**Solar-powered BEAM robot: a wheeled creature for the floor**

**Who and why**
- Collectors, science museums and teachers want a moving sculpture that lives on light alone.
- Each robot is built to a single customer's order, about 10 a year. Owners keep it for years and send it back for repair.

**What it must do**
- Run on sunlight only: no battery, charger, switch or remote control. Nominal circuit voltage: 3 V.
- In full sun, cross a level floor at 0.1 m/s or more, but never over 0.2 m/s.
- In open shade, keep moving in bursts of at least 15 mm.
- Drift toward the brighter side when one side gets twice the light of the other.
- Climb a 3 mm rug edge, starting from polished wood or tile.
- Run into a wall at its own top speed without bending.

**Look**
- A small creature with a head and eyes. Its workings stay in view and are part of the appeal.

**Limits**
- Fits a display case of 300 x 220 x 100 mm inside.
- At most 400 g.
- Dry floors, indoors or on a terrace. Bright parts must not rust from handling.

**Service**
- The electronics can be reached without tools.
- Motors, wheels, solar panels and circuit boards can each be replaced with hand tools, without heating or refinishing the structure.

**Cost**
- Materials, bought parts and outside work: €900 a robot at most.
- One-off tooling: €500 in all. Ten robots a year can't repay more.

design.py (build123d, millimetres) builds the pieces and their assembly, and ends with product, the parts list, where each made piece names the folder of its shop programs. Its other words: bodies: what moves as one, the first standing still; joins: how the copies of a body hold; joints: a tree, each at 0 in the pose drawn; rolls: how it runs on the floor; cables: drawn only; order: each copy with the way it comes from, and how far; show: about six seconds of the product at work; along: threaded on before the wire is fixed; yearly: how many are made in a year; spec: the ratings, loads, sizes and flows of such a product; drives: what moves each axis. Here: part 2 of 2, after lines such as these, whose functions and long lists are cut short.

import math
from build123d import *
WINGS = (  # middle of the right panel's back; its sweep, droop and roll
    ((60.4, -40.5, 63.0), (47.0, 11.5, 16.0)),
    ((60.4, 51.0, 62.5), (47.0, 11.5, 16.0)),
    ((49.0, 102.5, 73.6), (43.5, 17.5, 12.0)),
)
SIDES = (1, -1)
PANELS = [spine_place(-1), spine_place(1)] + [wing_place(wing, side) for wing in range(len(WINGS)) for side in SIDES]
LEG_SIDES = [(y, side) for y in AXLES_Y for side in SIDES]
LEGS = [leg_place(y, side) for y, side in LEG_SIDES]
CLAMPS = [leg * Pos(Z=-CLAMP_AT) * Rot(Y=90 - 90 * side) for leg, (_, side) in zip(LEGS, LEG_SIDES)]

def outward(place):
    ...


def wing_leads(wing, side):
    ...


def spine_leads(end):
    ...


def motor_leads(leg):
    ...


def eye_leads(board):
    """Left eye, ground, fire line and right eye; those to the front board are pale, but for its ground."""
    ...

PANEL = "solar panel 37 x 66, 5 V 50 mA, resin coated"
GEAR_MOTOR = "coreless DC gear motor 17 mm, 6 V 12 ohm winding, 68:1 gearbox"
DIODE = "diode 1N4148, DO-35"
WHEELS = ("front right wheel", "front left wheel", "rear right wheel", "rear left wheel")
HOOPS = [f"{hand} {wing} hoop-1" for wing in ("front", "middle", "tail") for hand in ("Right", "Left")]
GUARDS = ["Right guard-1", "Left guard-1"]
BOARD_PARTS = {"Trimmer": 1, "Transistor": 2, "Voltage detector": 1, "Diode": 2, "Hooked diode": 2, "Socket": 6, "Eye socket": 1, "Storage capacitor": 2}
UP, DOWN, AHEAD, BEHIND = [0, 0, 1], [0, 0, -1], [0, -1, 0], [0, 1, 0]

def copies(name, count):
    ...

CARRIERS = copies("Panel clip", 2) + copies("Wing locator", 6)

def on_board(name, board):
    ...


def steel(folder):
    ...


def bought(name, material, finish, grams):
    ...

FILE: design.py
def board_steps(board):
    """An engine board is filled on the bench, slid in between the posts from its own end, and screwed down."""
    name = f"engine {board + 1}"
    parts = [{"put": on_board(part, board), "from": UP, "travel": 25} for part in BOARD_PARTS]
    return [
        {"group": name, "steps": [{"put": [f"Engine board-{board + 1}"]}, *parts]},
        {"put": [f"@{name}"], "path": [[0, 0, 1.5], [0, (-130, 130)[board], 0]]},
        {"put": copies("Board screw", 4)[2 * board : 2 * board + 2], "from": UP, "travel": 30},
    ]


def leg_steps(leg):
    """The motor drops into its trough between the stops; clamp and wheel go on along the shaft."""
    k, way = leg + 1, outward(LEGS[leg])
    lift = -CLAMPS[leg].x_axis.direction
    motor = [f"{piece}-{k}" for piece in ("Motor can", "Gearhead", "Brush cap", "Output shaft")] + [f"Motor tag-{2 * k - 1}", f"Motor tag-{2 * k}"]
    return [
        {"put": motor, "path": [list(lift * 5), list(way * 60)]},
        {"put": [f"Hose clamp-{k}"], "from": list(way), "travel": 55},
        {"group": WHEELS[leg], "steps": [
            {"put": [f"Wheel disc-{k}"]},
            {"put": [f"Hub-{k}"], "from": list(way), "travel": 10},
            {"put": [f"Tyre-{k}"], "from": list(way), "travel": 10},
        ]},
        {"put": [f"@{WHEELS[leg]}"], "from": list(way), "travel": 15},
        {"put": [f"Set screw-{k}"], "from": AHEAD, "travel": 6},
    ]


def panel_steps(panel):
    """Its clip or locator is bonded to a panel on the bench; once that has cured, both go on as one."""
    name, way = f"panel {panel + 1}", outward(PANELS[panel])
    return [
        {"group": name, "steps": [{"put": [f"Panel backing-{panel + 1}", f"Panel cells-{panel + 1}"]}, {"put": [CARRIERS[panel]], "from": list(-way), "travel": 10}]},
        {"put": [f"@{name}"], "from": list(way), "travel": 20},
    ]


product = {
    "name": "Solar BEAM robot",
    "yearly": 10,
    "pieces": {
        "Spine rail": steel("spine_rail"),
        "Keel rail": steel("keel_rail"),
        "Axle": steel("axle"),
        "Rib": steel("rib"),
        "Board lug": steel("board_lug"),
        "Waist bar": steel("waist_bar"),
        "Clip stop": steel("clip_stop"),
        "Brow": steel("brow"),
        "Right front hoop": steel("right_front_hoop"),
        "Left front hoop": steel("left_front_hoop"),
        "Right middle hoop": steel("right_middle_hoop"),
        "Left middle hoop": steel("left_middle_hoop"),
        "Right tail hoop": steel("right_tail_hoop"),
        "Left tail hoop": steel("left_tail_hoop"),
        "Right guard": steel("right_guard"),
        "Left guard": steel("left_guard"),
        "Nose vee": steel("nose_vee"),
        "Eye bar": {"folder": "eye_bar", "material": "brass C260", "finish": "tin"},
        "Head block": {"folder": "head_block", "material": "brass C360", "finish": "brass"},
        "Panel clip": {"folder": "panel_clip", "material": "PA12", "finish": "black plastic"},
        "Wing locator": {"folder": "wing_locator", "material": "PA12", "finish": "black plastic"},
        "Wheel disc": {"folder": "wheel_disc", "material": "aluminium 6061-T6", "finish": "aluminium"},
        "Hub": {"folder": "hub", "material": "brass C360", "finish": "brass"},
        "Engine board": {"folder": "engine_board", "material": "FR4", "finish": "black plastic"},
        "Eye board": {"folder": "eye_board", "material": "FR4", "finish": "black plastic"},
        "Panel backing": bought(PANEL, "FR4", "#7c858c plastic", 8.3),
        "Panel cells": bought(PANEL, "silicon", "#20275c plastic", 1.0),
        "Gearhead": bought(GEAR_MOTOR, "steel", "#a39c78 paint", 6),
        "Motor can": bought(GEAR_MOTOR, "steel", "#a39c78 paint", 14),
        "Brush cap": bought(GEAR_MOTOR, "PA6", "black plastic", 0.5),
        "Motor tag": bought(GEAR_MOTOR, "brass", "tin", 0.02),
        "Output shaft": bought(GEAR_MOTOR, "steel", "stainless steel", 1),
        "Hose clamp": bought("worm-drive hose clamp 8-22 x 8, SAE 6 miniature", "stainless steel 304", "stainless steel", 4.5),
        "Tyre": bought("O-ring 38 x 5 EPDM", "rubber EPDM", "black rubber", 3),
        "Set screw": bought("ISO4026 M2x3", "stainless steel 304", "stainless steel", 0.07),
        "Board screw": bought("ISO7045 M2x4", "stainless steel 304", "stainless steel", 0.23),
        "Storage capacitor": bought("electrolytic capacitor 4700 uF 6.3 V, 12.5 x 20", "aluminium", "#1c1c28 plastic", 3.5),
        "Voltage detector": bought("voltage detector MN1381-E, TO-92", "epoxy", "black plastic", 0.2),
        "Transistor": bought("transistor PN2222A, TO-92", "epoxy", "black plastic", 0.2),
        "Diode": bought(DIODE, "glass", "#c8683c plastic", 0.1),
        "Hooked diode": bought(f"{DIODE}, one lead hooked", "glass", "#c8683c plastic", 0.1),
        "Trimmer": bought("cermet trimmer 500k, 6.35 round", "steel", "chrome", 0.4),
        "Socket": bought("JST B2B-PH-K header", "PA6", "white plastic", 0.1),
        "Plug": bought("JST PHR-2 plug", "PA6", "white plastic", 0.1),
        "Eye socket": bought("JST B4B-PH-K header", "PA6", "white plastic", 0.2),
        "Eye plug": bought("JST PHR-4 plug", "PA6", "white plastic", 0.2),
        "Upper eye": bought("photodiode, rectangular, +-65 degrees", "epoxy", "black plastic", 0.2),
        "Front eye": bought("photodiode 3 mm, +-20 degrees", "epoxy", "black plastic", 0.1),
    },
    "bodies": {
        "frame": ["Spine rail-1"],
        **{name: [f"{piece}-{k}" for piece in ("Output shaft", "Hub", "Set screw", "Wheel disc", "Tyre")] for k, name in enumerate(WHEELS, 1)},
    },
    "joins": [
        # The frame is silver brazed by torch. Axles, ribs, keel, lugs and spine rail nest in each other; each hoop and guard is clipped to its lap in turn.
        *[[f"Rib-{k}", other, "solder"] for k in (1, 2) for other in (f"Axle-{k}", *copies("Keel rail", 2), "Spine rail-1")],
        *[[lug, keel, "solder"] for lug in copies("Board lug", 2) for keel in copies("Keel rail", 2)],
        *[["Spine rail-1", rod, "solder"] for rod in ("Clip stop-1", "Waist bar-1", "Brow-1", *HOOPS)],
        *[["Brow-1", hoop, "solder"] for hoop in HOOPS[:2]],
        *[[guard, other, "solder"] for guard, hoop in zip(GUARDS, HOOPS) for other in (hoop, "Brow-1", "Head block-1", "Nose vee-1")],
        ["Nose vee-1", "Head block-1", "solder"],
        # The cells come bedded in resin. The rest is bonded with neutral silicone, which a blade cuts free; a bead 3 wide beds each hoop.
        *[[silicon, back, "glue"] for silicon, back in zip(copies("Panel cells", 8), copies("Panel backing", 8))],
        *[[back, carrier, "glue"] for back, carrier in zip(copies("Panel backing", 8), CARRIERS)],
        *[[back, hoop, "glue"] for back, hoop in zip(copies("Panel backing", 8)[2:], HOOPS)],
        ["Eye board-1", "Head block-1", "glue"],
        *[[clip, "Spine rail-1", "snap"] for clip in copies("Panel clip", 2)],
        # The circuit is soft soldered, and the storage capacitors are also bedded in silicone.
        *[[part, f"Engine board-{k + 1}", "solder"] for k in (0, 1) for name in BOARD_PARTS for part in on_board(name, k)],
        *[[hooked, plain, "solder"] for hooked, plain in zip(copies("Hooked diode", 4), copies("Diode", 4))],
        *[[bar, "Eye board-1", "solder"] for bar in copies("Eye bar", 8)],
        *[[bar, f"{('Upper', 'Front')[k % 2]} eye-{k // 4 + 1}", "solder"] for k, bar in enumerate(copies("Eye bar", 8))],
        # The plugs hold by their contacts and latching ribs and pull out by hand
        *[[male, female, "press"] for male, female in zip(copies("Plug", 12) + copies("Eye plug", 2), copies("Socket", 12) + copies("Eye socket", 2))],
        # Each hose clamp takes threadlocker and only 0.1 N m: 80 N in the band holds the motor in its trough, and leaves the can round.
        *[[f"Hose clamp-{k + 1}", held, "clamp"] for k in range(4) for held in (f"Motor can-{k + 1}", f"Axle-{k // 2 + 1}")],
        # The hubs' knurls cut into the discs.
        *[[f"Hub-{k}", f"Wheel disc-{k}", "press"] for k in range(1, 5)],
    ],
    "joints": [
        {"name": name, "type": "hinge", "on": "frame", "moves": name, "at": list(leg.position), "axis": list(outward(leg) * side)}
        for name, leg, (_, side) in zip(WHEELS, LEGS, LEG_SIDES)
    ],
    # The regulated 2.5 V leaves 2.3 V on 12 ohm; at 5.5 mN m per ampere, through 68:1 at 66%, that is 47 mN m at stall and 55 rpm free: 0.14 m/s at most, in any light.
    # To turn, both motors of one side drive while those of the other are shorted. Scrubbing the tyres then asks 12 mN m of each wheel, at a friction of 0.8.
    "drives": [
        {"joint": name, "by": [f"Gearhead-{k}", f"Output shaft-{k}"], "rated": 0.02, "peak": 0.047, "speed": 330, "brake": False}
        for k, name in enumerate(WHEELS, 1)
    ],
    "rolls": {"along": [0, -1, 0], "wheels": [[name, f"Tyre-{k}"] for k, name in enumerate(WHEELS, 1)]},
    # Front store: both front wings and both spine panels (5.3 V open, 0.2 A in all) on J1 to J4 of Engine board-1; 9400 uF, fired at 2.8 V.
    # Rear store: the middle and tail wings, likewise, on J1 to J4 of Engine board-2. Every panel's plus goes to pin 1. The frame carries no current.
    # In full sun a store floats up to 5.1 V, which the 6.3 V capacitors bear; the panels can't give enough to need a fuse.
    # Motor rail of each board: 2.5 V from the 0.6 A step-down converter U2, which is on only while the fire line is high.
    # Motors: right on J5, driven by Q1 and shorted by Q3; left on J6, Q2 and Q4; 0.2 A at stall, on a 0.6 A PN2222A, 2 A plugs and 28 AWG pairs.
    # Plus on its plus tag turns a gear motor's shaft anticlockwise, seen from the wheel. Both right motors have that tag on pin 1, the rail;
    # both left motors are wired in reverse, with it on pin 2, so that all four drive forward.
    # Eyes: four 32 AWG cores from the eye board to J7 of each engine board: left eye, ground, fire line, right eye.
    # So the first store to fill fires both axles, each from its own charge, and both boards hold the same side.
    # Leads are sleeved on the motors' tags, and bedded in silicone on the panels and the eye board.
    # Plugs, trimmers and board screws are reached from above, with a spine panel unclipped.
    # It has no holding brake, encoder, fan or stop button: shading the panels stops it, and the gearheads' friction keeps it there.
    "cables": [
        *[wire for wing in range(len(WINGS)) for side in SIDES for wire in wing_leads(wing, side)],
        *[wire for end in SIDES for wire in spine_leads(end)],
        *[wire for leg in range(len(LEGS)) for wire in motor_leads(leg)],
        *[wire for board in (0, 1) for wire in eye_leads(board)],
    ],
    "order": [
        {"put": ["Axle-1"]},
        {"put": ["Rib-1"], "from": UP, "travel": 10},
        {"put": copies("Keel rail", 2), "from": BEHIND, "travel": 30},
        {"put": ["Board lug-1"], "from": BEHIND, "travel": 120},
        {"put": ["Board lug-2"], "from": BEHIND, "travel": 30},
        {"group": "rear axle", "steps": [{"put": ["Axle-2"]}, {"put": ["Rib-2"], "from": UP, "travel": 10}]},
        {"put": ["@rear axle"], "from": BEHIND, "travel": 15},
        {"put": ["Spine rail-1"], "from": UP, "travel": 10},
        {"put": ["Waist bar-1"], "from": UP, "travel": 10},
        {"put": ["Clip stop-1"], "from": DOWN, "travel": 10},
        *[{"put": [hoop], "from": [side, 0, 0], "travel": 20} for hoop, side in zip(HOOPS[:4], SIDES * 2)],
        *[{"put": [hoop], "path": [[0, 6, 0], [0, 0, 20]]} for hoop in HOOPS[4:]],
        {"put": ["Brow-1"], "from": UP, "travel": 20},
        *[{"put": [guard], "from": DOWN, "travel": 20} for guard in GUARDS],
        {"put": ["Head block-1"], "from": AHEAD, "travel": 25},
        {"put": ["Nose vee-1"], "from": UP, "travel": 20},
        *[step for board in (0, 1) for step in board_steps(board)],
        {"group": "eyes", "steps": [
            {"put": ["Eye board-1"]},
            {"put": copies("Eye bar", 8), "from": DOWN, "travel": 10},
            {"put": copies("Upper eye", 2), "from": UP, "travel": 10},
            {"put": copies("Front eye", 2), "from": DOWN, "travel": 10},
        ]},
        {"put": ["@eyes"], "from": DOWN, "travel": 20},
        *[step for leg in range(len(LEGS)) for step in leg_steps(leg)],
        *[step for panel in range(2, len(PANELS)) for step in panel_steps(panel)],
        {"put": copies("Eye plug", 2) + copies("Plug", 12), "from": UP, "travel": 30},
        *[step for panel in (0, 1) for step in panel_steps(panel)],
    ],
    "show": [
        *[{"move": {"roll": 20 * burst}, "seconds": seconds} for burst in range(1, 5) for seconds in (0.3, 0.6)],
        {"move": {"roll": 300}, "seconds": 2.5},
    ],
    "spec": {"size": [254, 190.5, 89], "grams": 360, "volts": 3},
}
